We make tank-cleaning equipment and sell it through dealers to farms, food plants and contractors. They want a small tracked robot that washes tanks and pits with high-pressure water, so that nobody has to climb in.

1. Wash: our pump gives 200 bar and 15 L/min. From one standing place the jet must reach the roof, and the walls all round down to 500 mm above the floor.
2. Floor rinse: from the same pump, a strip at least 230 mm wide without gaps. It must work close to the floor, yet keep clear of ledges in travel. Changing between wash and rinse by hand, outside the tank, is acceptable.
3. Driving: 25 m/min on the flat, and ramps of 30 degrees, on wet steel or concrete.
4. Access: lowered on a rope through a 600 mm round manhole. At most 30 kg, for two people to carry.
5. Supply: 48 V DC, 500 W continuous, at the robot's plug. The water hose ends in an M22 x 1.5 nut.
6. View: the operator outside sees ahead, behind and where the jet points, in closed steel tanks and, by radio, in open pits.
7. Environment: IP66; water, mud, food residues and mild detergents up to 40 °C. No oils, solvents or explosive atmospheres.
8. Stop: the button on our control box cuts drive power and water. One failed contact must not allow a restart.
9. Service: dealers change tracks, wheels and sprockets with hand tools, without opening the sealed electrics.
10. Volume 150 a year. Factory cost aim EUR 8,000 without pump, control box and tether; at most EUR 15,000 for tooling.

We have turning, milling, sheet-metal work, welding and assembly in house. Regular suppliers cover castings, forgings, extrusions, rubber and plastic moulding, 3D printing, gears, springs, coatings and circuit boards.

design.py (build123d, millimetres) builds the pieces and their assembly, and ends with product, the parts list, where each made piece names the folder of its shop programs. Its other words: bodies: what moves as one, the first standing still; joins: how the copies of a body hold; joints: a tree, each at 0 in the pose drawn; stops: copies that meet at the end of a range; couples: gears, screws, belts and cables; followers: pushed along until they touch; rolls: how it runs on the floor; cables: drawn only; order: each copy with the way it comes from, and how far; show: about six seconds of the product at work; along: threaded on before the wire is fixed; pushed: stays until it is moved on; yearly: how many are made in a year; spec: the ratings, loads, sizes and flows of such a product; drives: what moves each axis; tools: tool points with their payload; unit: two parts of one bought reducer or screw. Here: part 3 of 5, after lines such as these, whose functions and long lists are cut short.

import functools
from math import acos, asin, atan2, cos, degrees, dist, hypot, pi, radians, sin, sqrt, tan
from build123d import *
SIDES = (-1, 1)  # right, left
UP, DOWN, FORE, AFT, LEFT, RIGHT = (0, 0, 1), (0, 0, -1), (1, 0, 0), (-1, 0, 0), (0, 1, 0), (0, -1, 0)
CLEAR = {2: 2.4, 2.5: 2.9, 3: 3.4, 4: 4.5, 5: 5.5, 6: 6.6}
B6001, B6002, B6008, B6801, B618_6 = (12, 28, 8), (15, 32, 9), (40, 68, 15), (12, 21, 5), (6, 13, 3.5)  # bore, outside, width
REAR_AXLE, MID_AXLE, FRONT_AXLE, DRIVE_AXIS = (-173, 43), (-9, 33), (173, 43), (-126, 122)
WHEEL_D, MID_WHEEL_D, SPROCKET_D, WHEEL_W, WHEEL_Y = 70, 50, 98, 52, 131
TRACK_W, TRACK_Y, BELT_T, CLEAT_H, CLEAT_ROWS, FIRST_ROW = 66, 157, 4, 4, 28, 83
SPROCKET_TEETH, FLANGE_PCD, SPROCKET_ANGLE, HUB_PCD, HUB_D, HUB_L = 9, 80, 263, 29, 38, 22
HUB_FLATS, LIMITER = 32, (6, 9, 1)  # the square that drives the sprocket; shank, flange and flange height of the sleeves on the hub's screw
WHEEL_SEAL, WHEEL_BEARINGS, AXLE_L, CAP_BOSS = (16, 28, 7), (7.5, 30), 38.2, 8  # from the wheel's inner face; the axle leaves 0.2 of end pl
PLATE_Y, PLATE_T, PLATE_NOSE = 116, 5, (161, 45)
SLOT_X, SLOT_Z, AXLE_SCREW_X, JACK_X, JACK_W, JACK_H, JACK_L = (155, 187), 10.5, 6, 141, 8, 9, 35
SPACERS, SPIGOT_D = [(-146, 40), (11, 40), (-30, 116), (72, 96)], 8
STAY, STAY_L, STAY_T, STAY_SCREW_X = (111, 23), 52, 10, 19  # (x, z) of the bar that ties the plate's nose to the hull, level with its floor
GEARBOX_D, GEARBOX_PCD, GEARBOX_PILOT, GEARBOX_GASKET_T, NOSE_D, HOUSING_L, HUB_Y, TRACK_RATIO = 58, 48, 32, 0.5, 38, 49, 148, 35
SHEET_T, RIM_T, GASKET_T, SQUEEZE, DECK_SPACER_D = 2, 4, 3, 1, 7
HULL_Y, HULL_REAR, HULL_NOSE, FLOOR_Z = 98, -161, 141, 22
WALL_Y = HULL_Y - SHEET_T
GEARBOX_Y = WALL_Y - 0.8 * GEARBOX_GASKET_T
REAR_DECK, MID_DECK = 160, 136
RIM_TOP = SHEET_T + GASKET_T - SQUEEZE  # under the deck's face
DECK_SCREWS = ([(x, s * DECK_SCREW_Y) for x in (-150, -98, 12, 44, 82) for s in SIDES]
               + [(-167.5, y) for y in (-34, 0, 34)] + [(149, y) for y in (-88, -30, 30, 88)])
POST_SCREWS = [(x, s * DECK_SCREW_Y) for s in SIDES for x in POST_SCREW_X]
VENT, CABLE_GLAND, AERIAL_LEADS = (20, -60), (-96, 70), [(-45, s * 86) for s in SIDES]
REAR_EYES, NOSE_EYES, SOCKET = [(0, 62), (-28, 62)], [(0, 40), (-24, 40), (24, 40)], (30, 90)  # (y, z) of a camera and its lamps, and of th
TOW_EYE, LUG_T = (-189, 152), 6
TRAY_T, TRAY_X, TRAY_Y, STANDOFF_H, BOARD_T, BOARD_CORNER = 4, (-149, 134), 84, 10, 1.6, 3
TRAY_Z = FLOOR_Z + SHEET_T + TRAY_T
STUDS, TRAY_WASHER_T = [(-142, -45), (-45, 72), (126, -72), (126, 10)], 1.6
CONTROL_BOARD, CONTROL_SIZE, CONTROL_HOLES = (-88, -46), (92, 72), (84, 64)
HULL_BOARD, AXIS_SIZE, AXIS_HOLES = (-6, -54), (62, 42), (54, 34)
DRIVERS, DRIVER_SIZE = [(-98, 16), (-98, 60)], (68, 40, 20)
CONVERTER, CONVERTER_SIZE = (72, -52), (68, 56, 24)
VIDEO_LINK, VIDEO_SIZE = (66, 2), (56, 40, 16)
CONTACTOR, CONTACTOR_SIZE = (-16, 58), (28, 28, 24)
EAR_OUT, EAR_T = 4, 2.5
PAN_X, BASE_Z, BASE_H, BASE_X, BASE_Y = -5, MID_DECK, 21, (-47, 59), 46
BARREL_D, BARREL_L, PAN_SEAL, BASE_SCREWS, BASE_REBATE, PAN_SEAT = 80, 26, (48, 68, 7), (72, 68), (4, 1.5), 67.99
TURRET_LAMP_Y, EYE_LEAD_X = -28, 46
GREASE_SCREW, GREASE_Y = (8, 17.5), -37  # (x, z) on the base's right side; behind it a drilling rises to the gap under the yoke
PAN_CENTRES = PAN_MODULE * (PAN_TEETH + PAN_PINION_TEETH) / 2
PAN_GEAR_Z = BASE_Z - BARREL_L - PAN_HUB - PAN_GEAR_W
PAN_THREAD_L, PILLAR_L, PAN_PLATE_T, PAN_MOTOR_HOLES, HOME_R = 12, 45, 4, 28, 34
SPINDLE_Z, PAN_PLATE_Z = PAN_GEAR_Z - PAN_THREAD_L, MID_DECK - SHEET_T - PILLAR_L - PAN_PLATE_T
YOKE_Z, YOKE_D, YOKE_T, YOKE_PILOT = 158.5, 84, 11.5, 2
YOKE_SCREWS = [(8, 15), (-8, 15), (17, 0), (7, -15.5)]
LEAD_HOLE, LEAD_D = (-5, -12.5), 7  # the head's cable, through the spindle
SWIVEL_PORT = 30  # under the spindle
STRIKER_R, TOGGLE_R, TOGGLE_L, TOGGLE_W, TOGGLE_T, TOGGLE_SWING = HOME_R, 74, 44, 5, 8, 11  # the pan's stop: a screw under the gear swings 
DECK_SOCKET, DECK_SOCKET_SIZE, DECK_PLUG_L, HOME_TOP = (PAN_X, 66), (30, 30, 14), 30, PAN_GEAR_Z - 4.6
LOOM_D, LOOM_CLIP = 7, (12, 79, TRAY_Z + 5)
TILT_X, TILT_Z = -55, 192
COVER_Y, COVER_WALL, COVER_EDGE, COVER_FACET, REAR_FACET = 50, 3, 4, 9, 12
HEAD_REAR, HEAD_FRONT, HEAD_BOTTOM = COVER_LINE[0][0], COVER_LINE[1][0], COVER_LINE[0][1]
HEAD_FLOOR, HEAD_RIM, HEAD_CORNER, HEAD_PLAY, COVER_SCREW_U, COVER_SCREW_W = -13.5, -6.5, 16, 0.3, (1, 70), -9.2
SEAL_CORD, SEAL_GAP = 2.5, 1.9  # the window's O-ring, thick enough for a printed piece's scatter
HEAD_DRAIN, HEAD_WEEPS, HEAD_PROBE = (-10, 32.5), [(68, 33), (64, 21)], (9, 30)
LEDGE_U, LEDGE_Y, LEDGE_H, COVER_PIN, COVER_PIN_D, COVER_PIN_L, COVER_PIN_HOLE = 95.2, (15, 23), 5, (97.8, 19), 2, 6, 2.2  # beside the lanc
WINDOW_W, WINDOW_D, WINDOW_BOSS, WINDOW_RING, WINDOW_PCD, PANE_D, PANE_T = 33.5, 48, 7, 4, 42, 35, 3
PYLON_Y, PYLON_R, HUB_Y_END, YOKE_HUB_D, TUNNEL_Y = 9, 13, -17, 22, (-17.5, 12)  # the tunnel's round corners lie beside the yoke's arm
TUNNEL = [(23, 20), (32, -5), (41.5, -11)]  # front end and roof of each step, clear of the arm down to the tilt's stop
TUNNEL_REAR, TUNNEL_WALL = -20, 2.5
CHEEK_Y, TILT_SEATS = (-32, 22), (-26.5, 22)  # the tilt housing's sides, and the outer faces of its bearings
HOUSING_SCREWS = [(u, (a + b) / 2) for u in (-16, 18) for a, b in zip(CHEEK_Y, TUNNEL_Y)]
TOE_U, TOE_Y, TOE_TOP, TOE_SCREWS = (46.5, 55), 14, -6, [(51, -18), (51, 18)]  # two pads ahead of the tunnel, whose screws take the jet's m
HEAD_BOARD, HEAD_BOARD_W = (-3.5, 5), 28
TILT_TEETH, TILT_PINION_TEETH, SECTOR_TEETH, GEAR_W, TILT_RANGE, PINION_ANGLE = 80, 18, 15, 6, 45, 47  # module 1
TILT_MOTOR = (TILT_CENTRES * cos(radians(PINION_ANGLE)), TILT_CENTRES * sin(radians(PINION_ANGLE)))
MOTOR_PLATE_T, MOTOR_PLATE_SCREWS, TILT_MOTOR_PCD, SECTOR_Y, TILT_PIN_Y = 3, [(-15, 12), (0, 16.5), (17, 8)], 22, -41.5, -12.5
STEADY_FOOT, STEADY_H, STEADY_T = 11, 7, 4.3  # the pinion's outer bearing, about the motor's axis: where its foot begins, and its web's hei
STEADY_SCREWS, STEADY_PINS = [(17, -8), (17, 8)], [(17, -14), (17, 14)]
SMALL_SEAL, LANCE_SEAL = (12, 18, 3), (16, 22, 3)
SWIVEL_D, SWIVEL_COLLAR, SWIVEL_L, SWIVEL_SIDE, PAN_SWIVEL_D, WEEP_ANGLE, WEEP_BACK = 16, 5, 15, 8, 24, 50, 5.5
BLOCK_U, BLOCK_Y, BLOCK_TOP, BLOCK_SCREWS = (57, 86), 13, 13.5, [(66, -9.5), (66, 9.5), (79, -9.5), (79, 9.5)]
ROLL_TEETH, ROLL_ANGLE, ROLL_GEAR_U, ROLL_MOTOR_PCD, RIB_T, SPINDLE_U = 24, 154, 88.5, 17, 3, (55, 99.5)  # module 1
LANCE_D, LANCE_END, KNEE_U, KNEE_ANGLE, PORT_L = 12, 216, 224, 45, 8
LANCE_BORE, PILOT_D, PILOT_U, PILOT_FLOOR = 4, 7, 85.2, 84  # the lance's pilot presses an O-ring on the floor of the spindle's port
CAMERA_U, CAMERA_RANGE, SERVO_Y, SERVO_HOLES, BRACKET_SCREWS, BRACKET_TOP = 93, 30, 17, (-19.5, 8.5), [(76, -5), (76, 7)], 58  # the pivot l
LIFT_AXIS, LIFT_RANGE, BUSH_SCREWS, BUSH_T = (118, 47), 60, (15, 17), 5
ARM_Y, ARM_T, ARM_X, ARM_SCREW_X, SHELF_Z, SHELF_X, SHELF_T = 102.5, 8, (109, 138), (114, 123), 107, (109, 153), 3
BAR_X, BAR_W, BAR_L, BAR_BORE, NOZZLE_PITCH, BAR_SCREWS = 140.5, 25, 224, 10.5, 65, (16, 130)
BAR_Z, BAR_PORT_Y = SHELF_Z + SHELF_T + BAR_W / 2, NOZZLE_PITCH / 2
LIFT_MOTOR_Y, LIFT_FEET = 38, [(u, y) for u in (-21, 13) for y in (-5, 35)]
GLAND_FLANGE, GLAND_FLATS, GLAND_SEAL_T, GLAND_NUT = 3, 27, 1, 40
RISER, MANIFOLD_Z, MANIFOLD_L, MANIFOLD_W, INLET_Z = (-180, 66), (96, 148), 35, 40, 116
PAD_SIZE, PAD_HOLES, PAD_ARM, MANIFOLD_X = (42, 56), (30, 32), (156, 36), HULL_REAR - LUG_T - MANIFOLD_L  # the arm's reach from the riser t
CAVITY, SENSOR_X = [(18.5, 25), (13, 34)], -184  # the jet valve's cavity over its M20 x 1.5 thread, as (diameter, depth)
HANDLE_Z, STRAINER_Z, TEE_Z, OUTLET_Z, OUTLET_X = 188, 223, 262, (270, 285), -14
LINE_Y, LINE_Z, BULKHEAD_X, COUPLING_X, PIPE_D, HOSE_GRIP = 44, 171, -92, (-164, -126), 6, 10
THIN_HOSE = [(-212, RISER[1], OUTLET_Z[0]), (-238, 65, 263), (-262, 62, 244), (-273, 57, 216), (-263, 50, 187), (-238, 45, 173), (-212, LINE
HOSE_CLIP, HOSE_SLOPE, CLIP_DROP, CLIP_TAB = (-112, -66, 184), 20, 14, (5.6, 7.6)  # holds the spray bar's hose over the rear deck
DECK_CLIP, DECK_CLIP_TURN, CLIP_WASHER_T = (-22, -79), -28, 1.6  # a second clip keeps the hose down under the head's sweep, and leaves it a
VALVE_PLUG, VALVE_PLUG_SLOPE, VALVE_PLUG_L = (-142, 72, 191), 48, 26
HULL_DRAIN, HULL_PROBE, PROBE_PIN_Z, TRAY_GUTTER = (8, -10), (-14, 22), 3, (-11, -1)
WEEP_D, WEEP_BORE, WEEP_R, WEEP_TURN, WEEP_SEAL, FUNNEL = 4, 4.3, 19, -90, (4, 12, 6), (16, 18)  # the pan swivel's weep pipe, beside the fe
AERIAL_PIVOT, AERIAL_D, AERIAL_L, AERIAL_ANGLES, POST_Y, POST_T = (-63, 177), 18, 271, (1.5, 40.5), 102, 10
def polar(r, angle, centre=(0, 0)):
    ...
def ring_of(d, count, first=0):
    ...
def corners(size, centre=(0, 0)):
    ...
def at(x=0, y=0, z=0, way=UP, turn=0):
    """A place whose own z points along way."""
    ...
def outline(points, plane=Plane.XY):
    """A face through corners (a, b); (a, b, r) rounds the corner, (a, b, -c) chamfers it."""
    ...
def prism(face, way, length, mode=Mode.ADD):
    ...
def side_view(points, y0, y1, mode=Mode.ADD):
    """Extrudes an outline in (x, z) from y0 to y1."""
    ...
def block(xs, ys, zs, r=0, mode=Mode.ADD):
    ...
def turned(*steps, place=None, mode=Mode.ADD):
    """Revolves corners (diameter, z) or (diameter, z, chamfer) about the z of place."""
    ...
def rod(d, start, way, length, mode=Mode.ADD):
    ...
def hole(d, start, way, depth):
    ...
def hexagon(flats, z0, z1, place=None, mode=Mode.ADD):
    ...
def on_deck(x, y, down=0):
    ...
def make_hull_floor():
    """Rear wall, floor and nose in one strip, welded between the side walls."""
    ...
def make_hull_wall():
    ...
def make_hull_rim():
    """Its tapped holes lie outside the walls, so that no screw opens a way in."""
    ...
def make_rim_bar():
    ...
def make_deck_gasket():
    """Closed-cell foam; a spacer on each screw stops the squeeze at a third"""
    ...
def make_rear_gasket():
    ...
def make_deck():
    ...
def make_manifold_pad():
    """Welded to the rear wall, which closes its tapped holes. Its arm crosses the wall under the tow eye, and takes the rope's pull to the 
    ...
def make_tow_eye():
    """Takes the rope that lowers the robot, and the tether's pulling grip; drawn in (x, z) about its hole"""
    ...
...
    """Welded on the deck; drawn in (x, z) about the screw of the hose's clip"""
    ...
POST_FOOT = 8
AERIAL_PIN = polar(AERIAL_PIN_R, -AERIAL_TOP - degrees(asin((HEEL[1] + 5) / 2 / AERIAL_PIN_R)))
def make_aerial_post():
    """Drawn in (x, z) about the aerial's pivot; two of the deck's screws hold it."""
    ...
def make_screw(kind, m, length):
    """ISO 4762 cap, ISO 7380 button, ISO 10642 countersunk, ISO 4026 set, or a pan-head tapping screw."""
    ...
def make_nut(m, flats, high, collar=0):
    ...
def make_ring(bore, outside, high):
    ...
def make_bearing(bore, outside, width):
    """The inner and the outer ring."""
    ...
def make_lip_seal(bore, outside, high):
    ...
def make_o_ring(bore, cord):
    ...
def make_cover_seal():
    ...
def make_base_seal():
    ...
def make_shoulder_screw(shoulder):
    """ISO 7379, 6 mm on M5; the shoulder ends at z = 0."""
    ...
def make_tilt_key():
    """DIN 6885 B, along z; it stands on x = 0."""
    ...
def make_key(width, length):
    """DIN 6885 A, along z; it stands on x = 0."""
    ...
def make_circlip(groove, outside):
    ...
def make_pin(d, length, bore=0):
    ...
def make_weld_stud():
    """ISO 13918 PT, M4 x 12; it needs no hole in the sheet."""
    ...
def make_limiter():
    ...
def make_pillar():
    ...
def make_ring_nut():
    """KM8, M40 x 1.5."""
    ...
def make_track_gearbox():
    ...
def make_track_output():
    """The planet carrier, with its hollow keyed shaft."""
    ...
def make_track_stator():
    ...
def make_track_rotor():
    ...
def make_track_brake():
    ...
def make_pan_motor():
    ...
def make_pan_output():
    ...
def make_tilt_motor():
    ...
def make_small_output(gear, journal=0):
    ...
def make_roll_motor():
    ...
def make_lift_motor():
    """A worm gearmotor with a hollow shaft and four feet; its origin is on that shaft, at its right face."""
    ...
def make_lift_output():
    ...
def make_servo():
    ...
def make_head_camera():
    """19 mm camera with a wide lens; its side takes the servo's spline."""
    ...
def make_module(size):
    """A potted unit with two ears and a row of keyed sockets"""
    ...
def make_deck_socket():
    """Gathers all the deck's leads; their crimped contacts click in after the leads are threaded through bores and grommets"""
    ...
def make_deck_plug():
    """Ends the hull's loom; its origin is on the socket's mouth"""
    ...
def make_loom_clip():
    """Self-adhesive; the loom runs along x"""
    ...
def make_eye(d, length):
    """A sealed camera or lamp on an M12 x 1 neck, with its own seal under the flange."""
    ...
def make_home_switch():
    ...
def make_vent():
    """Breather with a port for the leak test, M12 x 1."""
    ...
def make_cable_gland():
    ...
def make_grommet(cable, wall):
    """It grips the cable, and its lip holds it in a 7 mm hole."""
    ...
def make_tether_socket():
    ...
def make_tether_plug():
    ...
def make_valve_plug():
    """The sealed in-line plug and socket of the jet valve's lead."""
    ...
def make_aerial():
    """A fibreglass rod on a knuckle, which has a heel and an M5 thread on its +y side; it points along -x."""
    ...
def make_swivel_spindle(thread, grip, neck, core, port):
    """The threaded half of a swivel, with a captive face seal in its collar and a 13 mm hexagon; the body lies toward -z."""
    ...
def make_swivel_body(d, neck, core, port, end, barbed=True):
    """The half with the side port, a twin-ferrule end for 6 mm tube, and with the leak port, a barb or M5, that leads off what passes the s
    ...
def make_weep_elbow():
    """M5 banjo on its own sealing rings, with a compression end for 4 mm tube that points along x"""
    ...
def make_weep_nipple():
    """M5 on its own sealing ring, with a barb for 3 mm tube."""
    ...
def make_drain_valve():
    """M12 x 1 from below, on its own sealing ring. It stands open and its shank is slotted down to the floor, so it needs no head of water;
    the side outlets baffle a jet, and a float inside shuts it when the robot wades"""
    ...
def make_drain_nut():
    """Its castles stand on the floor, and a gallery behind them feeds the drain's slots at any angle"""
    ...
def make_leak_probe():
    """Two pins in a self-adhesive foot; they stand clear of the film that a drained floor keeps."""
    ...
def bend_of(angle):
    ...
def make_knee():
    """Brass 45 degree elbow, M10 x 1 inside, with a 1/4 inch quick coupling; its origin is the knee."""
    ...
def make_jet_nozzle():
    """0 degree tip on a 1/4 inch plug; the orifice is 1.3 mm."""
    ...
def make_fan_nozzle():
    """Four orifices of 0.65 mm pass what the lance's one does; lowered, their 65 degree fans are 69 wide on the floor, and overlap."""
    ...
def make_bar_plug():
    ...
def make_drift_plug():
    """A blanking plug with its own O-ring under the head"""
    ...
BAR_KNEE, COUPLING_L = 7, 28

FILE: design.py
def make_bar_coupling():
    """Brass 45 degree elbow with a swivel nut, M8 x 1 into the bar."""
    way = bend_of(45)
    with BuildPart() as p:
        turned((0, -6), (8, -6, 0.5), (8, 0), (13, 0), (13, BAR_KNEE), (0, BAR_KNEE))
        with Locations((0, 0, BAR_KNEE)):
            Sphere(6.9)
        turned((0, 0), (13, 0), (13, 8), (18, 8, 1), (18, COUPLING_L, 1), (0, COUPLING_L), place=at(0, 0, BAR_KNEE, way))
        hole(4.5, (0, 0, -6), UP, BAR_KNEE + 7)
        hole(4.5, (0, 0, BAR_KNEE), way, COUPLING_L)
        hole(10, Vector(0, 0, BAR_KNEE) + Vector(way) * (COUPLING_L - 11), way, 11)
    return p.part


SWEEP_RISE, SWEEP_R, SWEEP_END, SWEEP_TURN = 13.5, 11, 33, 76
SWEEP_BORE, SWEEP_NECK, SWEEP_STEM = 4.6, SWEEP_R + 3, (7, 9)  # the waterway; where the ferrule begins; diameter and length of the stem that it turns on


def make_hose_sweep():
    """The thick hose's swept steel end, with its swivel nut and the stem for its ferrule."""
    with BuildPart() as p:
        with BuildLine(Plane.XZ) as way:
            FilletPolyline((0, -10), (0, SWEEP_RISE + SWEEP_R), (SWEEP_NECK, SWEEP_RISE + SWEEP_R), radius=SWEEP_R)
        with BuildSketch(Plane.XY.offset(-10)):
            Circle(4.5)
        sweep(path=way.line)
        hexagon(14, 0, 13)
        rod(10, (0, 0, 0), DOWN, 10)
        rod(SWEEP_STEM[0], way.line @ 1, FORE, SWEEP_STEM[1])
        with BuildSketch(Plane.XY.offset(-10)):
            Circle(SWEEP_BORE / 2)
        sweep(path=way.line, mode=Mode.SUBTRACT)
        hole(SWEEP_BORE, way.line @ 1, FORE, SWEEP_STEM[1])
    return p.part


def make_sweep_ferrule():
    """Crimped on the hose, it turns on the sweep's stem under pressure, so the lift only bends the hose."""
    length = SWEEP_END - SWEEP_NECK
    with BuildPart() as p:
        rod(14, (0, 0, 0), UP, length)
        hole(SWEEP_BORE, (0, 0, 0), UP, length)
        hole(SWEEP_STEM[0] + 0.06, (0, 0, 0), UP, SWEEP_STEM[1])
    return p.part


def make_ferrule(d, length):
    """A crimped hose end; its M10 x 1 nut swivels on the stem, so that the hose needn't turn. They are drawn as one"""
    with BuildPart() as p:
        hexagon(12, 0, 6)
        turned((0, -7), (10, -7, 0.6), (10, 8), (d, 8), (d, length, 1), (0, length))
        hole(4, (0, 0, -7), UP, length + 7)
        hole(d - 3, (0, 0, length), DOWN, HOSE_GRIP)
    return p.part


def make_thin_hose():
    start, end = (Vector(p) + Vector(FORE) * HOSE_GRIP for p in (THIN_HOSE[0], THIN_HOSE[-1]))
    with BuildPart() as p:
        with BuildLine() as way:
            Line(start, THIN_HOSE[0])
            Spline(*THIN_HOSE, tangents=(AFT, FORE))
            Line(THIN_HOSE[-1], end)
        with BuildSketch(Plane(start, z_dir=AFT)):
            Circle(4)
            Circle(2, mode=Mode.SUBTRACT)
        sweep(path=way.line)
    return p.part


def make_hose_coupling():
    """A brass quick coupling, M10 x 1 inside at both ends."""
    length = COUPLING_X[1] - COUPLING_X[0]
    with BuildPart() as p:
        hexagon(17, 0, 9)
        turned((0, 9), (15, 9), (15, 12), (20, 12, 1), (20, length - 3, 1), (15, length - 3), (15, length), (0, length))
        hole(6, (0, 0, 0), UP, length)
        hole(10, (0, 0, 0), UP, 8.5)
        hole(10, (0, 0, length), DOWN, 8.5)
    return p.part


BULKHEAD_L, UNION_NUT = 17, (8.5, 14.5)  # the shank under the deck's face; where the union nut begins on it, and its length


def make_bulkhead():
    """Long bulkhead elbow with its own face seal: M10 x 1 to the coupling, and under the deck a DIN 2353 6L end, M12 x 1.5."""
    high, reach, low = LINE_Z - REAR_DECK, BULKHEAD_X - COUPLING_X[1], FEED_TOP - REAR_DECK
    with BuildPart() as p:
        side_view([(-7, 0), (7, 0), (7, high + 6.5, -4), (-7, high + 6.5)], -7, 7)
        turned((0, 0), (12, 0), (12, reach), (10, reach), (10, reach + 7, 0.6), (0, reach + 7), place=at(0, 0, high, AFT))
        turned((0, 2), (18, 2, 0.5), (18, 0), (12, 0), (12, -BULKHEAD_L, 0.6), (0, -BULKHEAD_L))
        hole(4, (1, 0, high), AFT, reach + 8)
        hole(4, (0, 0, high + 1), DOWN, high - low + 1)
        hole(PIPE_D, (0, 0, low), DOWN, BULKHEAD_L + low)
    return p.part


def make_union_nut():
    """DIN 3870 6L, with its cutting ring."""
    with BuildPart() as p:
        hexagon(14, 0, UNION_NUT[1])
        hole(12, (0, 0, 0), UP, BULKHEAD_L - UNION_NUT[0] + 1)
        hole(PIPE_D, (0, 0, 0), UP, UNION_NUT[1])
    return p.part


def make_hose_clip():
    """A rubber-lined P-clip; the hose runs along x, and the tab hangs on its -y side."""
    with BuildPart() as p:
        rod(15, (-6, 0, 0), FORE, 12)
        side_view([(-6, 0), (-6, -CLIP_DROP - 6, 5), (6, -CLIP_DROP - 6, 5), (6, 0)], -CLIP_TAB[1], -CLIP_TAB[0])
        hole(11, (-6, 0, 0), FORE, 12)
        hole(CLEAR[4], (0, -8, -CLIP_DROP), LEFT, 3)
    return p.part


def make_inlet():
    """Takes the supply hose's nut: M22 x 1.5 outside."""
    with BuildPart() as p:
        hexagon(22, 0, 6)
        turned((0, -8), (14, -8, 0.8), (14, 6), (22, 6), (22, 19, 1), (14, 19, 0.8), (14, 7), (0, 7))
        hole(8, (0, 0, -8), UP, 15)
    return p.part


def make_pressure_sensor():
    with BuildPart() as p:
        hexagon(14, 0, 6)
        turned((0, -7), (10, -7, 0.6), (10, 6), (14, 6), (14, 26, 1), (7, 26), (7, 30), (0, 30))
    return p.part


def make_jet_valve():
    """Screw-in solenoid cartridge, shut without current and drawn open; its flange stands on z = 0, and its coil hangs below."""
    (_, waist), (nose, top), port = *CAVITY, INLET_Z - MANIFOLD_Z[0]
    with BuildPart() as p:
        hexagon(24, -8, 0)
        turned((0, top - 1), (nose, top - 1, 0.6), (nose, waist - 0.5), (14, waist - 0.5), (14, 11), (20, 11, 0.8), (20, -10), (36, -10, 1.5), (36, -52, 1.5), (20, -52), (20, -60, 1), (0, -60))
        block((-24, 0), (-7, 7), (-30, -16), 2)
        hole(6, (0, 0, top), DOWN, top - port + 3)
        hole(6, (-8, 0, port), FORE, 16)
    return p.part


def make_ball_valve():
    """M14 x 1.5 at both ends; its origin is the ball's centre."""
    low, high = MANIFOLD_Z[1] - HANDLE_Z, STRAINER_Z - HANDLE_Z
    with BuildPart() as p:
        turned((0, low - 8), (14, low - 8, 0.8), (14, low), (22, low), (22, low + 12), (28, low + 14), (28, high - 14), (24, high - 12), (0, high - 12))
        hexagon(25, high - 12, high)
        rod(15, (0, 0, 0), AFT, 19)
        hole(8, (0, 0, low - 8), UP, high - low + 8)
        hole(14, (0, 0, high), DOWN, 9)
        Sphere(9.03, mode=Mode.SUBTRACT)
        hole(7.06, (0, 0, 0), AFT, 19)
    return p.part


def make_valve_handle():
    """Ball, stem and butterfly handle."""
    with BuildPart() as p:
        Sphere(9)
        rod(7, (0, 0, 0), AFT, 22)
        turned((0, 19.3), (17, 19.3), (17, 31, 2), (0, 31), place=at(way=AFT))
        prism(outline([(-22, -15, 2), (-22, 15, 2), (-39, 11, 4), (-39, -11, 4)], Plane.XY.offset(-2.5)), UP, 5)
        hole(8, (0, 0, -10), UP, 20)
    return p.part


def make_strainer():
    """In-line, M14 x 1.5 at both ends, ahead of all five nozzles."""
    high = TEE_Z - STRAINER_Z
    with BuildPart() as p:
        turned((0, -8), (14, -8, 0.8), (14, 0), (21, 0), (21, 3), (27, 3, 1), (27, 13, 1), (24, 13), (24, 15), (27, 15, 1), (27, 27, 1), (20, 27), (20, 30), (0, 30))
        hexagon(21, 30, high)
        hole(8, (0, 0, -8), UP, high + 8)
        hole(14, (0, 0, high), DOWN, 9)
    return p.part


SELECTOR_H, PLUG_D = OUTLET_Z[1] + 8 - TEE_Z, 9


def make_selector_valve():
    """Sends the water to the lance or to the spray bar; it is set before the robot is lowered."""
    with BuildPart() as p:
        block((OUTLET_X, 9), (-9, 9), (0, SELECTOR_H), 2.5)
        turned((0, -8), (14, -8, 0.8), (14, 0), (0, 0))
        hole(5, (0, 0, -8), UP, 10)
        hole(PLUG_D + 0.06, (0, 0, 2), UP, SELECTOR_H)
        for z in OUTLET_Z:
            hole(10, (OUTLET_X, 0, z - TEE_Z), FORE, 7.5)
            hole(4.5, (0, 0, z - TEE_Z), AFT, 8)
    return p.part


def make_valve_head():
    """The selector's plug, with a hexagon for a spanner; a quarter turn changes the outlet."""
    with BuildPart() as p:
        rod(PLUG_D, (0, 0, 2), UP, SELECTOR_H - 2)
        hexagon(12, SELECTOR_H, SELECTOR_H + 3)
        hole(5, (0, 0, 2), UP, OUTLET_Z[1] + 1 - TEE_Z)
        for z, way in zip(OUTLET_Z, (AFT, LEFT)):
            hole(4.5, (0, 0, z - TEE_Z), way, PLUG_D)
    return p.part


# ---------------------------------------------------------------- places

def outward(s, spot, y, turn=0):
    """On side s at (x, z), its own z pointing away from the hull; turn is anticlockwise as seen from the right."""
    return at(spot[0], s * y, spot[1], (0, s, 0), -s * turn)


def across(spot, y, turn=0):
    """At (x, z), its own z pointing left."""
    return at(spot[0], y, spot[1], LEFT, -turn)


def upright(spot, y):
    """For a piece drawn in (x, z), from y toward the right."""
    return at(spot[0], y, spot[1], RIGHT)


def rear_wall(y, z, inside=False):
    return at(HULL_REAR + SHEET_T, y, z, FORE) if inside else at(HULL_REAR, y, z, AFT)


def nose_wall(y, z, inside=False):
    return at(HULL_NOSE - SHEET_T, y, z, AFT) if inside else at(HULL_NOSE, y, z, FORE)


HEAD = Pos(TILT_X, 0, TILT_Z)
KNEE = HEAD * at(KNEE_U, 0, 0, FORE, 90)
BAR = Pos(BAR_X, 0, BAR_Z)
COUPLING = BAR * at(-BAR_W / 2, BAR_PORT_Y, 0, AFT, -90)
SWEEP = COUPLING * at(0, 0, BAR_KNEE, bend_of(45)) * Pos(0, 0, COUPLING_L) * Rot(0, 0, 180 + SWEEP_TURN)
HOSE_SWIVEL = SWEEP * at(SWEEP_NECK, 0, SWEEP_RISE + SWEEP_R, FORE)
PAN_MOTOR = Pos(PAN_X, -PAN_CENTRES, PAN_PLATE_Z)
PAN_SWIVEL = at(PAN_X, 0, SPINDLE_Z, UP, FEED_ANGLE)
LEAK_PORT = [(*polar(PAN_SWIVEL_D / 2 + out, WEEP_TURN), WEEP_BACK - SWIVEL_PORT) for out in (1, -4.5)]  # its mouth and its floor, in the pan swivel
TILT_SHAFT = HEAD * across((0, 0), 0, SECTOR_ANGLE)
TILT_DRIVE = HEAD * upright(TILT_MOTOR, CHEEK_Y[0])
STEADY = TILT_DRIVE * Pos(0, 0, MOTOR_PLATE_T)
TILT_SWIVEL, LANCE_SWIVEL = HEAD * upright((0, 0), CHEEK_Y[1]), HEAD * at(SPINDLE_U[0], 0, 0, FORE)
ROLL_DRIVE = HEAD * at(BLOCK_U[1] - RIB_T, *ROLL_MOTOR, FORE)
LANCE = HEAD * at(way=FORE)
WINDOW = HEAD * at(HEAD_FRONT + WINDOW_BOSS, 0, WINDOW_W, FORE)
SERVO = HEAD * upright((CAMERA_U, WINDOW_W), SERVO_Y) * Rot(0, 0, 90)
TOGGLE = Pos(PAN_X - TOGGLE_R, 0, PAN_PLATE_Z + PAN_PLATE_T)
CLIPS = [Pos(HOSE_CLIP) * Rot(0, HOSE_SLOPE, 0), Pos(*DECK_CLIP, MID_DECK + CLIP_WASHER_T + CLIP_TAB[1]) * Rot(0, 0, DECK_CLIP_TURN) * Rot(90, 0, 0)]
CLIP_STUD = Pos(*polar(CLIP_DROP, DECK_CLIP_TURN + 90, DECK_CLIP), MID_DECK)
PLUG_WAY = bend_of(90 - VALVE_PLUG_SLOPE)

AXLES = [(s, spot) for spot in (REAR_AXLE, MID_AXLE, FRONT_AXLE) for s in SIDES]
KEY_ANGLE, MOTOR_SOCKET = SPROCKET_ANGLE - 225, -70
OUTER_FACE, BOARD_Z = PLATE_Y + PLATE_T, FLOOR_Z + SHEET_T + STANDOFF_H
FERRULE_L = RISER[0] + OUTLET_X - THIN_HOSE[0][0]

if __name__ == "__main__":
    screw = functools.cache(make_screw)
    ring6001, ring6002, ring6008, ring6801, ring618_6 = (make_bearing(*b) for b in (B6001, B6002, B6008, B6801, B618_6))
    wall, spacer, stub_axle, front_axle, jack_block = make_hull_wall(), make_plate_spacer(), make_stub_axle(), make_front_axle(), make_jack_block()
    front_wheel, middle_wheel, rear_wheel, hub_cap = make_front_wheel(), make_middle_wheel(), make_rear_wheel(), make_hub_cap()
    sprocket, inner_flange, outer_flange, hub, shaft_washer = make_sprocket(), make_inner_flange(), make_outer_flange(), make_sprocket_hub(), make_shaft_washer()
    housing, drive_shaft, axis_board, pillar = make_drive_housing(), make_drive_shaft(), make_axis_board(), make_pillar()
    gearbox, output, stator, rotor, brake = make_track_gearbox(), make_track_output(), make_track_stator(), make_track_rotor(), make_track_brake()
    gland, bush, arm, post, aerial = make_shaft_gland(), make_lift_bush(), make_lift_arm(), make_aerial_post(), make_aerial()
    small_seal, wheel_seal, shaft_ring, fan, plug = make_lip_seal(*SMALL_SEAL), make_lip_seal(*WHEEL_SEAL), make_o_ring(9.5, 1.5), make_fan_nozzle(), make_bar_plug()
    swivel_spindle = make_swivel_spindle(8, 7, SWIVEL_COLLAR, 7, SWIVEL_COLLAR + SWIVEL_SIDE)
    swivel_body = make_swivel_body(SWIVEL_D, SWIVEL_COLLAR, 7, SWIVEL_COLLAR + SWIVEL_SIDE, SWIVEL_COLLAR + SWIVEL_L)
    lamp, camera, nut12, driver = make_eye(18, 8), make_eye(19, 11), make_nut(12, 18, 6), make_module(DRIVER_SIZE)
    tilt_gear, roll_gear = CHEEK_Y[0] - SECTOR_Y - GEAR_W, ROLL_GEAR_U - BLOCK_U[1] + RIB_T
    tilt_mesh, roll_mesh = Rot(0, 0, PINION_ANGLE + 180 / TILT_PINION_TEETH), Rot(0, 0, 2 * ROLL_ANGLE + 180 / ROLL_TEETH)
    assembly = Compound(children=[
        Pos() * make_hull_floor(),  # Hull floor-1
        *[upright((0, 0), y) * wall for y in (-WALL_Y, HULL_Y)],  # Hull wall
        Pos() * make_hull_rim(),  # Hull rim-1
        Pos(0, 0, REAR_DECK - RIM_TOP - RIM_T) * make_rim_bar(),  # Rim bar-1
        Pos() * make_deck_gasket(),  # Deck gasket-1
        Pos(0, 0, REAR_DECK - RIM_TOP) * make_rear_gasket(),  # Rear gasket-1
        *[on_deck(x, y, RIM_TOP) * make_ring(4.3, DECK_SPACER_D, GASKET_T - SQUEEZE) for x, y in DECK_SCREWS + POST_SCREWS],  # Deck spacer
        Pos() * make_deck(),  # Deck-1
        *[on_deck(x, y) * screw("ISO7380", 4, 8) for x, y in DECK_SCREWS],  # Deck screw
        *[Pos(x, y, FLOOR_Z + SHEET_T) * make_weld_stud() for x, y in STUDS],  # Tray stud
        rear_wall(RISER[1], INLET_Z) * make_manifold_pad(),  # Manifold pad-1
        upright(TOW_EYE, LUG_T / 2) * make_tow_eye(),  # Tow eye-1
        *[outward(s, spot, HULL_Y) * spacer for s in SIDES for spot in SPACERS],  # Plate spacer
        *[outward(s, STAY, HULL_Y, 90) * make_nose_stay() for s in SIDES],  # Nose stay
        outward(-1, (0, 0), PLATE_Y) * make_right_side_plate(),  # Right side plate-1
        outward(1, (0, 0), PLATE_Y) * make_left_side_plate(),  # Left side plate-1
        *[outward(s, spot, OUTER_FACE) * screw("ISO10642", 5, 12) for s in SIDES for spot in PLATE_SCREWS],  # Plate screw

        *[outward(s, DRIVE_AXIS, GEARBOX_Y) * make_gearbox_gasket() for s in SIDES],  # Gearbox gasket
        *[outward(s, DRIVE_AXIS, GEARBOX_Y) * gearbox for s in SIDES],  # Track gearbox
        *[outward(s, DRIVE_AXIS, GEARBOX_Y, KEY_ANGLE) * output for s in SIDES],  # Track output
        *[outward(s, DRIVE_AXIS, GEARBOX_Y, MOTOR_SOCKET + 90 * s) * stator for s in SIDES],  # Track stator
        *[outward(s, DRIVE_AXIS, GEARBOX_Y) * rotor for s in SIDES],  # Track rotor
        *[outward(s, DRIVE_AXIS, GEARBOX_Y) * brake for s in SIDES],  # Track brake
        *[outward(s, DRIVE_AXIS, HULL_Y) * housing for s in SIDES],  # Drive housing
        *[outward(s, DRIVE_AXIS, HULL_Y + 0.8) * make_o_ring(34, 2) for s in SIDES],  # Housing O-ring
        *[outward(s, DRIVE_AXIS, HULL_Y + y) * ring6002[0] for s in SIDES for y in (INNER_6002, OUTER_6002)],  # Drive bearing inner
        *[outward(s, DRIVE_AXIS, HULL_Y + y) * ring6002[1] for s in SIDES for y in (INNER_6002, OUTER_6002)],  # Drive bearing outer
        *[outward(s, DRIVE_AXIS, HULL_Y + HOUSING_L - DRIVE_SEAL[2]) * make_lip_seal(*DRIVE_SEAL) for s in SIDES],  # Drive seal
        *[outward(s, DRIVE_AXIS, HULL_Y, KEY_ANGLE) * drive_shaft for s in SIDES],  # Drive shaft
        *[outward(s, DRIVE_AXIS, HULL_Y + INNER_6002 - 1) * make_circlip(14.3, 19.5) for s in SIDES],  # Drive circlip
        *[outward(s, DRIVE_AXIS, HULL_Y + DRIVE_KEY[0], KEY_ANGLE) * Pos(3.5, 0, 0) * make_key(4, 16) for s in SIDES],  # Drive key
        *[outward(s, DRIVE_AXIS, HULL_Y + HUB_KEY[0], KEY_ANGLE) * Pos(4.5, 0, 0) * make_key(5, 18) for s in SIDES],  # Hub key
        *[outward(s, polar(GEARBOX_PCD / 2, 45 + 90 * k, DRIVE_AXIS), HULL_Y + GEARBOX_SCREW_Y) * screw("ISO4762", 4, 25) for s in SIDES for k in range(4)],  # Gearbox screw
        *[outward(s, polar(GEARBOX_PCD / 2, 90 * k, DRIVE_AXIS), OUTER_FACE) * screw("ISO7380", 4, 12) for s in SIDES for k in range(4)],  # Drive housing screw
        *[outward(s, DRIVE_AXIS, HUB_Y, KEY_ANGLE) * hub for s in SIDES],  # Sprocket hub
        *[outward(s, DRIVE_AXIS, HUB_Y + HUB_L) * shaft_washer for s in SIDES],  # Shaft washer
        *[outward(s, DRIVE_AXIS, HUB_Y + HUB_L + 3) * screw("ISO7380", 6, 12) for s in SIDES],  # Shaft screw
        *[outward(s, DRIVE_AXIS, WHEEL_Y, SPROCKET_ANGLE) * inner_flange for s in SIDES],  # Inner flange
        *[outward(s, DRIVE_AXIS, WHEEL_Y + FLANGE_T, SPROCKET_ANGLE) * sprocket for s in SIDES],  # Sprocket
        *[outward(s, DRIVE_AXIS, WHEEL_Y + WHEEL_W - FLANGE_T, SPROCKET_ANGLE) * outer_flange for s in SIDES],  # Outer flange
        *[outward(s, DRIVE_AXIS, WHEEL_Y + WHEEL_W - HUB_RECESS, SPROCKET_ANGLE) * Pos(*spot) * make_limiter() for s in SIDES for spot in ring_of(HUB_PCD, 4)],  # Hub sleeve
        *[outward(s, DRIVE_AXIS, WHEEL_Y + WHEEL_W - HUB_RECESS, SPROCKET_ANGLE) * Pos(*spot, LIMITER[2]) * screw("ISO4762", 4, 16) for s in SIDES for spot in ring_of(HUB_PCD, 4)],  # Hub screw
        *[outward(s, DRIVE_AXIS, WHEEL_Y + WHEEL_W - 4, SPROCKET_ANGLE) * Pos(*spot) * screw("ISO4762", 4, 45) for s in SIDES for spot in ring_of(FLANGE_PCD, SPROCKET_TEETH)],  # Flange screw

        *[outward(s, spot, OUTER_FACE) * stub_axle for s, spot in AXLES[:4]],  # Stub axle
        *[at(x, s * PLATE_Y, z, (0, -s, 0)) * make_nut(10, 16, 8.4, 3) for s, (x, z) in AXLES[:4]],  # Axle nut
        *[outward(s, FRONT_AXLE, OUTER_FACE) * front_axle for s in SIDES],  # Front axle
        *[at(x, s * PLATE_Y, z, (0, -s, 0)) * make_ring(4.3, 9, 0.8) for s in SIDES for x, z in corners((2 * AXLE_SCREW_X, 2 * SLOT_Z), FRONT_AXLE)],  # Slot washer
        *[at(x, s * (PLATE_Y - 0.8), z, (0, -s, 0)) * screw("ISO7380", 4, 12) for s in SIDES for x, z in corners((2 * AXLE_SCREW_X, 2 * SLOT_Z), FRONT_AXLE)],  # Slot screw
        *[outward(s, (JACK_X, FRONT_AXLE[1]), OUTER_FACE) * jack_block for s in SIDES],  # Jack block
        *[at(JACK_X, s * PLATE_Y, FRONT_AXLE[1] + k * SLOT_Z, (0, -s, 0)) * screw("ISO7380", 4, 12) for s in SIDES for k in SIDES],  # Jack block screw
        *[at(FRONT_AXLE[0] - 16 - JACK_L, s * (OUTER_FACE + 4.7), FRONT_AXLE[1], AFT) * screw("ISO4026", 5, JACK_L) for s in SIDES],  # Jack screw
        *[at(JACK_X - JACK_W / 2, s * (OUTER_FACE + 4.7), FRONT_AXLE[1], AFT, 30) * make_nut(5, 8, 2.5) for s in SIDES],  # Jack nut
        *[outward(s, REAR_AXLE, WHEEL_Y) * rear_wheel for s in SIDES],  # Rear wheel
        *[outward(s, MID_AXLE, WHEEL_Y) * middle_wheel for s in SIDES],  # Middle wheel
        *[outward(s, FRONT_AXLE, WHEEL_Y) * front_wheel for s in SIDES],  # Front wheel
        *[outward(s, spot, WHEEL_Y + y) * ring6001[0] for s, spot in AXLES for y in WHEEL_BEARINGS],  # Wheel bearing inner
        *[outward(s, spot, WHEEL_Y + y) * ring6001[1] for s, spot in AXLES for y in WHEEL_BEARINGS],  # Wheel bearing outer
        *[at(x, s * (WHEEL_Y + y), z, (0, k * s, 0)) * wheel_seal for s, (x, z) in AXLES for y, k in ((WHEEL_SEAL[2], -1), (AXLE_L + 0.3, 1))],  # Wheel seal
        *[outward(s, spot, WHEEL_Y + AXLE_L) * hub_cap for s, spot in AXLES],  # Hub cap
        *[outward(s, spot, WHEEL_Y + AXLE_L + CAP_BOSS + 3) * screw("ISO7380", 6, 20) for s, spot in AXLES],  # Wheel screw
        *[upright((0, 0), s * TRACK_Y) * make_track() for s in SIDES],  # Track
        *[upright((0, 0), s * TRACK_Y) * make_track_cord() for s in SIDES],  # Track cord

        Pos(0, 0, TRAY_Z - TRAY_T) * make_board_tray(),  # Board tray-1
        *[Pos(x, y, TRAY_Z) * make_ring(4.3, 12, TRAY_WASHER_T) for x, y in STUDS],  # Tray washer
        *[Pos(x, y, TRAY_Z + TRAY_WASHER_T) * make_nut(4, 7, 3.2, 1.8) for x, y in STUDS],  # Tray nut
        *[Pos(x, y, TRAY_Z - TRAY_T) * make_ring(3, 4.2, STANDOFF_H) for x, y in BOARD_POSTS],  # Standoff
        Pos(*CONTROL_BOARD, BOARD_Z) * make_control_board(),  # Control board-1
        Pos(*HULL_BOARD, BOARD_Z) * axis_board,  # Axis board-1
        *[Pos(x, y, BOARD_Z + BOARD_T) * screw("ISO7380", 3, 6) for x, y in BOARD_POSTS],  # Board screw
        *[Pos(*spot, TRAY_Z) * driver for spot in DRIVERS],  # Track driver
        Pos(*CONVERTER, TRAY_Z) * make_module(CONVERTER_SIZE),  # Converter-1
        Pos(*VIDEO_LINK, TRAY_Z) * make_module(VIDEO_SIZE),  # Video link-1
        Pos(*CONTACTOR, TRAY_Z) * make_module(CONTACTOR_SIZE),  # Contactor-1
        Pos(LOOM_CLIP) * make_loom_clip(),  # Loom clip-1
        *[Pos(x, y, TRAY_Z + EAR_T) * screw("ISO4762", 3, 6) for x, y in MODULE_SCREWS + LIFT_MOTOR_SCREWS],  # Module screw
        rear_wall(*SOCKET) * make_tether_socket(),  # Tether socket-1
        rear_wall(*SOCKET, True) * make_nut(16, 24, 8),  # Socket nut-1
        rear_wall(*SOCKET) * make_tether_plug(),  # Tether plug-1
        *[place * camera for place in (rear_wall(*REAR_EYES[0]), nose_wall(*NOSE_EYES[0]))],  # Drive camera
        *[place * lamp for place in (rear_wall(*REAR_EYES[1]), *(nose_wall(*spot) for spot in NOSE_EYES[1:]), at(PAN_X + BASE_X[1], TURRET_LAMP_Y, BASE_Z + BASE_H / 2, FORE))],  # Lamp
        *[place * nut12 for place in [rear_wall(*spot, True) for spot in REAR_EYES] + [nose_wall(*spot, True) for spot in NOSE_EYES] + [at(*VENT, MID_DECK - SHEET_T, DOWN)]],  # Panel nut
        *[place * make_grommet(2, SHEET_T) for place in [on_deck(*spot) for spot in AERIAL_LEADS] + [at(PAN_X + EYE_LEAD_X, TURRET_LAMP_Y, MID_DECK - SHEET_T, DOWN)]],  # Deck grommet
        on_deck(*VENT) * make_vent(),  # Vent-1
        on_deck(*CABLE_GLAND) * make_cable_gland(),  # Cable gland-1
        at(*CABLE_GLAND, REAR_DECK - SHEET_T, DOWN, 30) * nut12,  # Gland nut-1

        Pos(LIFT_AXIS[0], LIFT_MOTOR_Y, LIFT_AXIS[1]) * make_lift_motor(),  # Lift motor-1
        across(LIFT_AXIS, LIFT_MOTOR_Y) * make_lift_output(),  # Lift output-1
        *[outward(s, LIFT_AXIS, HULL_Y + GLAND_SEAL_T) * gland for s in SIDES],  # Shaft gland
        *[outward(s, LIFT_AXIS, HULL_Y - 0.1) * make_ring(20, 26, GLAND_SEAL_T + 0.2) for s in SIDES],  # Gland seal
        *[at(LIFT_AXIS[0], s * WALL_Y, LIFT_AXIS[1], (0, -s, 0)) * make_shaft_gland_nut() for s in SIDES],  # Shaft gland nut
        across(LIFT_AXIS, 0) * make_lift_shaft(),  # Lift shaft-1
        *[across(LIFT_AXIS, s * LIFT_RING_Y) * shaft_ring for s in SIDES],  # Lift O-ring
        *[upright(LIFT_AXIS, y) * arm for y in (-ARM_Y, ARM_Y + ARM_T)],  # Lift arm
        *[place * make_pin(4, 20, 2.4) for place in [at(LIFT_AXIS[0] - 10, s * (ARM_Y + ARM_T / 2), LIFT_AXIS[1], FORE) for s in SIDES] + [at(LIFT_AXIS[0], LIFT_PIN_Y, LIFT_AXIS[1] - 10)]],  # Lift pin
        *[outward(s, LIFT_AXIS, PLATE_Y - BUSH_T) * bush for s in SIDES],  # Lift bush
        *[outward(s, spot, OUTER_FACE) * screw("ISO10642", 4, 10) for s in SIDES for spot in corners(BUSH_SCREWS, LIFT_AXIS)],  # Bush screw
        Pos(0, 0, SHELF_Z) * make_spray_shelf(),  # Spray shelf-1
        *[Pos(x, s * (ARM_Y + ARM_T / 2), SHELF_Z + SHELF_T) * screw("ISO7380", 4, 12) for s in SIDES for x in ARM_SCREW_X],  # Shelf screw
        BAR * make_spray_bar(),  # Spray bar-1
        *[at(*spot, SHELF_Z, DOWN) * screw("ISO7380", 4, 8) for spot in corners(BAR_SCREWS, (BAR_X, 0))],  # Bar screw
        *[BAR * at(BAR_W / 2, y, 0, FORE, 90) * fan for y in NOZZLE_Y],  # Fan nozzle
        *[BAR * outward(s, (0, 0), BAR_L / 2) * plug for s in SIDES],  # Bar plug
        COUPLING * make_bar_coupling(),  # Bar coupling-1
        SWEEP * make_hose_sweep(),  # Hose sweep-1
        HOSE_SWIVEL * make_sweep_ferrule(),  # Sweep ferrule-1

        Pos(PAN_X, 0, BASE_Z + BASE_REBATE[1] / 2) * make_base_seal(),  # Base seal-1
        Pos(PAN_X, 0, BASE_Z) * make_turret_base(),  # Turret base-1
        upright((PAN_X + GREASE_SCREW[0], BASE_Z + GREASE_SCREW[1]), -BASE_Y) * screw("ISO7380", 3, 6),  # Grease screw-1
        *[Pos(*spot, PAN_PLATE_Z + PAN_PLATE_T) * pillar for spot in corners(BASE_SCREWS, (PAN_X, 0))],  # Pillar
        *[Pos(PAN_X, 0, BASE_Z + z) * ring6008[0] for z in (UPPER_6008, -BARREL_L)],  # Pan bearing inner
        *[Pos(PAN_X, 0, BASE_Z + z) * ring6008[1] for z in (UPPER_6008, -BARREL_L)],  # Pan bearing outer
        Pos(PAN_X, 0, BASE_Z + BASE_H - PAN_SEAL[2]) * make_lip_seal(*PAN_SEAL),  # Pan seal-1
        Pos(PAN_X, 0, BASE_Z - BARREL_L + B6008[2]) * make_pan_sleeve(),  # Pan sleeve-1
        Pos(PAN_X, 0, SPINDLE_Z) * make_pan_spindle(),  # Pan spindle-1
        Pos(PAN_X + LEAD_HOLE[0], LEAD_HOLE[1], SPINDLE_Z + SPINDLE_L - 8) * make_ring(4, LEAD_D + 0.6, 8),  # Lead seal-1
        Pos(PAN_X + 16.5, 0, PAN_GEAR_Z + 1) * make_key(6, 10),  # Pan key-1
        Pos(PAN_X, 0, PAN_GEAR_Z) * make_pan_gear(),  # Pan gear-1
        Pos(PAN_X, HOME_R, PAN_GEAR_Z) * make_pin(4, 3),  # Home magnet-1
        Pos(PAN_X, 0, PAN_GEAR_Z - 9) * make_ring_nut(),  # Ring nut-1
        Pos(PAN_X, 0, PAN_PLATE_Z) * make_pan_motor_plate(),  # Pan motor plate-1
        *[at(*spot, PAN_PLATE_Z, DOWN) * screw("ISO10642", 4, 12) for spot in corners(BASE_SCREWS, (PAN_X, 0))],  # Pillar screw
        Pos(PAN_X, HOME_R, PAN_PLATE_Z) * make_home_switch(),  # Home switch-1
        Pos(*DECK_SOCKET, PAN_PLATE_Z + PAN_PLATE_T) * make_deck_socket(),  # Deck socket-1
        Pos(DECK_SOCKET[0] + DECK_SOCKET_SIZE[1] / 2, DECK_SOCKET[1], PAN_PLATE_Z + PAN_PLATE_T) * make_deck_plug(),  # Deck plug-1
        *[Pos(PAN_X + x, y, PAN_PLATE_Z + PAN_PLATE_T + EAR_T) * screw("ISO4762", 3, 6) for x, y in SOCKET_SCREWS],  # Deck socket screw
        at(PAN_X + STRIKER_R, 0, PAN_GEAR_Z, DOWN) * screw("ISO4762", 4, 8),  # Pan striker-1
        TOGGLE * make_stop_toggle(),  # Stop toggle-1
        TOGGLE * Pos(0, 0, TOGGLE_T + 0.2) * make_ring(6.4, 12, 1.6),  # Toggle washer-1
        TOGGLE * make_shoulder_screw(10),  # Toggle screw-1
        *[Pos(PAN_X + x, y, PAN_PLATE_Z + PAN_PLATE_T) * screw("ISO4762", 5, 8) for x, y in TOGGLE_STOPS],  # Toggle stop
        PAN_MOTOR * make_pan_motor(),  # Pan motor-1
        PAN_MOTOR * Rot(0, 0, 90) * make_pan_output(),  # Pan output-1
        *[PAN_MOTOR * Pos(*spot, PAN_PLATE_T) * screw("ISO7380", 4, 12) for spot in corners((PAN_MOTOR_HOLES,) * 2)],  # Pan motor screw
        at(PAN_X, -PAN_CENTRES, PAN_GEAR_Z, UP, 90) * make_pan_pinion(),  # Pan pinion-1
        PAN_SWIVEL * make_swivel_spindle(10, 9, 12, 9, SWIVEL_PORT),  # Pan swivel spindle-1
        PAN_SWIVEL * make_swivel_body(PAN_SWIVEL_D, 12, 9, SWIVEL_PORT, SWIVEL_PORT + 8, barbed=False),  # Pan swivel body-1
        PAN_SWIVEL * Plane(LEAK_PORT[0], x_dir=DOWN, z_dir=(*polar(1, WEEP_TURN), 0)).location * make_weep_elbow(),  # Weep elbow-1
        Pos(*HULL_WEEP, FLOOR_Z) * make_weep_pipe(),  # Weep pipe-1
        Pos(*HULL_WEEP, FLOOR_Z) * make_weep_socket(),  # Weep socket-1
        at(*HULL_WEEP, FLOOR_Z + WEEP_SEAL[2], DOWN) * make_lip_seal(*WEEP_SEAL),  # Weep seal-1
        Plane((BULKHEAD_X, LINE_Y, FEED_TOP), x_dir=DOWN, z_dir=(*polar(1, FEED_ANGLE + 90), 0)).location * make_feed_pipe(),  # Feed pipe-1
        on_deck(BULKHEAD_X, LINE_Y) * make_bulkhead(),  # Bulkhead-1
        at(BULKHEAD_X, LINE_Y, REAR_DECK - SHEET_T, DOWN, 30) * nut12,  # Bulkhead nut-1
        at(BULKHEAD_X, LINE_Y, REAR_DECK - UNION_NUT[0], DOWN, 30) * make_union_nut(),  # Union nut-1
        Pos(PAN_X, 0, YOKE_Z + YOKE_PILOT - 0.6) * make_o_ring(12, 1.5),  # Yoke O-ring-1
        Pos(PAN_X, 0, YOKE_Z) * make_yoke(),  # Yoke-1
        *[Pos(PAN_X + x, y, YOKE_Z + YOKE_T - 5.5) * screw("ISO4762", 5, 12) for x, y in YOKE_SCREWS],  # Yoke screw

        HEAD * make_head_tray(),  # Head tray-1
        HEAD * make_tilt_housing(),  # Tilt housing-1
        *[HEAD * at(*spot, HEAD_BOTTOM, DOWN) * screw("ISO10642", 3, 10) for spot in HOUSING_SCREWS],  # Housing screw
        *[HEAD * at(*spot, HEAD_BOTTOM, DOWN) * screw("ISO10642", 3, 8) for spot in TOE_SCREWS],  # Toe screw
        HEAD * Pos(0, TILT_PIN_Y, HOUSING_TOP) * make_drift_plug(),  # Drift plug-1
        *[HEAD * across((0, 0), y) * ring6801[0] for y in (TILT_SEATS[0], TILT_SEATS[1] - B6801[2])],  # Tilt bearing inner
        *[HEAD * across((0, 0), y) * ring6801[1] for y in (TILT_SEATS[0], TILT_SEATS[1] - B6801[2])],  # Tilt bearing outer
        *[HEAD * at(0, y + s * (B6801[2] + 0.2), 0, (0, s, 0)) * small_seal for y, s in zip(TILT_SEATS, (1, -1))],  # Tilt seal
        HEAD * at(TUNNEL[0][0] + TUNNEL_WALL, *LEAD_EXIT, FORE) * make_grommet(4, TUNNEL_WALL),  # Head grommet-1
        TILT_SHAFT * make_tilt_shaft(),  # Tilt shaft-1
        *[TILT_SHAFT * Pos(0, 0, y) * make_o_ring(12, 1.5) for y in TILT_RINGS],  # Tilt O-ring
        HEAD * Pos(0, TILT_PIN_Y, -YOKE_HUB_D / 2) * make_pin(5, YOKE_HUB_D, 3),  # Tilt pin-1
        TILT_SHAFT * Pos(0, 0, SECTOR_Y) * make_tilt_sector(),  # Tilt sector-1
        TILT_SHAFT * Pos(3.5, 0, SECTOR_Y + 0.1) * make_tilt_key(),  # Tilt key-1
        HEAD * upright((0, 0), SECTOR_Y) * make_ring(4.3, 16, 1),  # Sector washer-1
        HEAD * upright((0, 0), SECTOR_Y - 1) * screw("ISO7380", 4, 8),  # Sector screw-1
        HEAD * upright((0, 0), CHEEK_Y[0]) * make_tilt_motor_plate(),  # Tilt motor plate-1
        *[HEAD * upright(spot, CHEEK_Y[0] - MOTOR_PLATE_T) * screw("ISO10642", 3, 8) for spot in MOTOR_PLATE_SCREWS],  # Motor plate screw
        HEAD * upright(TILT_STOP, CHEEK_Y[0] - MOTOR_PLATE_T) * screw("ISO4762", 5, 10),  # Tilt stop-1
        TILT_DRIVE * make_tilt_motor(),  # Tilt motor-1
        TILT_DRIVE * tilt_mesh * make_small_output(tilt_gear, B618_6[2] + 0.5),  # Tilt output-1
        *[TILT_DRIVE * Pos(*spot, MOTOR_PLATE_T) * screw("ISO10642", 3, 8) for spot in ring_of(TILT_MOTOR_PCD, 4)],  # Tilt motor screw
        TILT_DRIVE * tilt_mesh * Pos(0, 0, tilt_gear) * make_tilt_pinion(),  # Tilt pinion-1

        STEADY * make_pinion_steady(),  # Pinion steady-1
        STEADY * Pos(0, 0, STEADY_H) * ring618_6[0],  # Pinion bearing inner-1
        STEADY * Pos(0, 0, STEADY_H) * ring618_6[1],  # Pinion bearing outer-1
        *[TILT_DRIVE * Pos(*spot) * make_pin(3, 10) for spot in STEADY_PINS],  # Steady pin
        *[TILT_DRIVE * at(*spot, 0, DOWN) * screw("ISO4762", 3, 10) for spot in STEADY_SCREWS],  # Steady screw
        *[place * swivel_spindle for place in (TILT_SWIVEL, LANCE_SWIVEL)],  # Swivel spindle
        *[place * swivel_body for place in (TILT_SWIVEL, LANCE_SWIVEL)],  # Swivel body
        HEAD * at(PIPE_IN, TILT_PORT_Y, 0, DOWN) * make_head_pipe(),  # Head pipe-1
        HEAD * make_lance_block(),  # Lance block-1
        *[HEAD * at(*spot, HEAD_BOTTOM, DOWN) * screw("ISO10642", 3, 8) for spot in BLOCK_SCREWS],  # Block screw
        *[LANCE * Pos(0, 0, u) * ring6801[0] for u in (BLOCK_U[0], BLOCK_U[1] - B6801[2])],  # Lance bearing inner
        *[LANCE * Pos(0, 0, u) * ring6801[1] for u in (BLOCK_U[0], BLOCK_U[1] - B6801[2])],  # Lance bearing outer
        LANCE * make_lance_spindle(),  # Lance spindle-1
        LANCE * Pos(0, 0, BLOCK_U[0] - 1) * make_circlip(11.5, 14.8),  # Lance circlip-1
        ROLL_DRIVE * make_roll_motor(),  # Roll motor-1
        ROLL_DRIVE * roll_mesh * make_small_output(roll_gear),  # Roll output-1
        *[ROLL_DRIVE * Pos(*spot, RIB_T) * screw("ISO4762", 2, 6) for spot in ring_of(ROLL_MOTOR_PCD, 2, 90)],  # Roll motor screw
        ROLL_DRIVE * roll_mesh * Pos(0, 0, roll_gear) * make_roll_pinion(),  # Roll pinion-1
        HEAD * make_camera_bracket(),  # Camera bracket-1
        *[HEAD * at(*spot, BRACKET_TOP - 2.5, DOWN) * screw("TAPPING", 2.2, 6.5) for spot in BRACKET_SCREWS],  # Bracket screw
        SERVO * make_servo(),  # Camera servo-1
        SERVO * Pos(0, 0, -1.8) * make_pin(4.8, 13.3),  # Servo spline-1
        *[HEAD * across((CAMERA_U, WINDOW_W + w), SERVO_Y + 2) * screw("TAPPING", 2.2, 6.5) for w in SERVO_HOLES],  # Servo screw
        HEAD * Pos(CAMERA_U, 0, WINDOW_W) * make_head_camera(),  # Head camera-1
        HEAD * Pos(0, 0, HOUSING_TOP) * make_board_carrier(),  # Board carrier-1
        *[HEAD * Pos(*spot, HOUSING_TOP + 2) * screw("ISO7380", 3, 8) for spot in BOARD_PLATE_SCREWS],  # Carrier screw
        HEAD * at(*HEAD_BOARD, HEAD_BOARD_W, UP, 90) * axis_board,  # Axis board-2
        *[HEAD * Pos(*spot, HEAD_BOARD_W + BOARD_T) * screw("TAPPING", 2.2, 6.5) for spot in HEAD_BOARD_POSTS],  # Head board screw
        HEAD * Pos(0, 0, sum(HEAD_GROOVE) / 2) * make_cover_seal(),  # Cover seal-1
        HEAD * Pos(*COVER_PIN, HEAD_RIM - COVER_PIN_L / 2) * make_pin(COVER_PIN_D, COVER_PIN_L),  # Cover pin-1
        HEAD * make_head_cover(),  # Head cover-1
        *[HEAD * outward(s, (u, COVER_SCREW_W), COVER_Y) * make_ring(3.1, 6.4, 1) for s in SIDES for u in COVER_SCREW_U],  # Cover washer
        *[HEAD * outward(s, (u, COVER_SCREW_W), COVER_Y + 1) * screw("ISO7380", 3, 8) for s in SIDES for u in COVER_SCREW_U],  # Cover screw
        WINDOW * Pos(0, 0, -PANE_T - SEAL_GAP / 2) * make_o_ring(30, SEAL_CORD),  # Window O-ring-1
        WINDOW * Pos(0, 0, -PANE_T) * make_window(),  # Window-1
        WINDOW * make_window_ring(),  # Window ring-1
        *[WINDOW * Pos(*spot, WINDOW_RING) * screw("TAPPING", 2.2, 9.5) for spot in ring_of(WINDOW_PCD, 4, 45)],  # Window screw
        LANCE * Pos(0, 0, HEAD_FRONT + 4 - LANCE_SEAL[2]) * make_lip_seal(*LANCE_SEAL),  # Lance seal-1
        LANCE * Pos(0, 0, (PILOT_U + PILOT_FLOOR) / 2) * make_o_ring(4, 1.5),  # Lance O-ring-1
        LANCE * make_lance(),  # Lance-1
        LANCE * make_lance_nut(),  # Lance nut-1
        KNEE * make_knee(),  # Knee-1
        KNEE * at(way=bend_of(KNEE_ANGLE)) * Pos(0, 0, 25) * make_jet_nozzle(),  # Jet nozzle-1

        Pos(*RISER, INLET_Z) * make_manifold(),  # Manifold-1
        *[at(MANIFOLD_X, y, z, AFT) * screw("ISO4762", 4, 40) for y, z in corners(PAD_HOLES, (RISER[1], INLET_Z))],  # Manifold screw
        at(MANIFOLD_X, RISER[1], INLET_Z, AFT) * make_inlet(),  # Inlet-1
        at(SENSOR_X, RISER[1] - MANIFOLD_W / 2, INLET_Z, RIGHT) * make_pressure_sensor(),  # Pressure sensor-1
        at(*RISER, MANIFOLD_Z[0], UP) * Rot(0, 0, -30) * make_jet_valve(),  # Jet valve-1
        at(*VALVE_PLUG, PLUG_WAY) * make_valve_plug(),  # Valve plug-1
        Pos(*RISER, HANDLE_Z) * make_ball_valve(),  # Ball valve-1
        Pos(*RISER, HANDLE_Z) * make_valve_handle(),  # Valve handle-1
        Pos(*RISER, STRAINER_Z) * make_strainer(),  # Strainer-1
        Pos(*RISER, TEE_Z) * make_selector_valve(),  # Selector valve-1
        Pos(*RISER, TEE_Z) * make_valve_head(),  # Valve head-1
        at(RISER[0] + OUTLET_X, RISER[1], OUTLET_Z[0], AFT, 30) * make_ferrule(11, FERRULE_L),  # Upper ferrule-1
        at(COUPLING_X[0], LINE_Y, LINE_Z, AFT) * make_ferrule(11, COUPLING_X[0] - THIN_HOSE[-1][0]),  # Lower ferrule-1
        Pos() * make_thin_hose(),  # Thin hose-1
        at(RISER[0] + OUTLET_X, RISER[1], OUTLET_Z[1], AFT, 30) * make_ferrule(14, FERRULE_L + 2),  # Thick ferrule-1
        at(COUPLING_X[0], LINE_Y, LINE_Z, FORE) * make_hose_coupling(),  # Hose coupling-1
        upright(CLIP_SCREW, HOSE_CLIP[1] - CLIP_TAB[1]) * make_hose_post(),  # Hose post-1
        *[place * make_hose_clip() for place in CLIPS],  # Hose clip
        CLIP_STUD * make_weld_stud(),  # Clip stud-1
        CLIP_STUD * make_ring(6.4, 12, CLIP_WASHER_T),  # Clip washer-1
        CLIP_STUD * Pos(0, 0, CLIP_WASHER_T + CLIP_TAB[1] - CLIP_TAB[0]) * make_nut(4, 7, 3.2, 1.8),  # Clip nut-1
        across(CLIP_SCREW, HOSE_CLIP[1] - CLIP_TAB[0]) * screw("ISO7380", 4, 8),  # Clip screw-1
        *[HEAD * Pos(*spot, HEAD_FLOOR) * make_weep_nipple() for spot in HEAD_WEEPS],  # Weep nipple
        *[place * make_drain_valve() for place in (Pos(*HULL_DRAIN, FLOOR_Z), HEAD * Pos(*HEAD_DRAIN, HEAD_BOTTOM))],  # Drain valve
        Pos(*HULL_DRAIN, FLOOR_Z + SHEET_T) * make_drain_nut(),  # Drain nut-1
        *[place * make_leak_probe() for place in (Pos(*HULL_PROBE, FLOOR_Z + SHEET_T) * Rot(0, 0, -90), HEAD * Pos(*HEAD_PROBE, HEAD_FLOOR))],  # Leak probe
        *[upright(AERIAL_PIVOT, y) * post for y in (-POST_Y, POST_Y + POST_T)],  # Aerial post
        *[on_deck(x, y, -POST_FOOT) * screw("ISO4762", 4, 16) for x, y in POST_SCREWS],  # Post screw
        *[upright(AERIAL_PIVOT, s * (POST_Y + POST_T)) * at(*AERIAL_PIN, 0, (0, 0, s)) * make_pin(5, 16) for s in SIDES],  # Aerial pin
        *[Pos(AERIAL_PIVOT[0], s * (POST_Y - 9.5), AERIAL_PIVOT[1]) * Rot(0, a, 0) * Rot(90 - 90 * s, 0, 0) * aerial for s, a in zip(SIDES, AERIAL_ANGLES)],  # Aerial
        *[outward(s, AERIAL_PIVOT, POST_Y + POST_T) * make_ring(6.2, 12.5, 2) for s in SIDES],  # Aerial spring washer
        *[outward(s, AERIAL_PIVOT, POST_Y) * make_shoulder_screw(POST_T + 2) for s in SIDES],  # Aerial screw
    ])
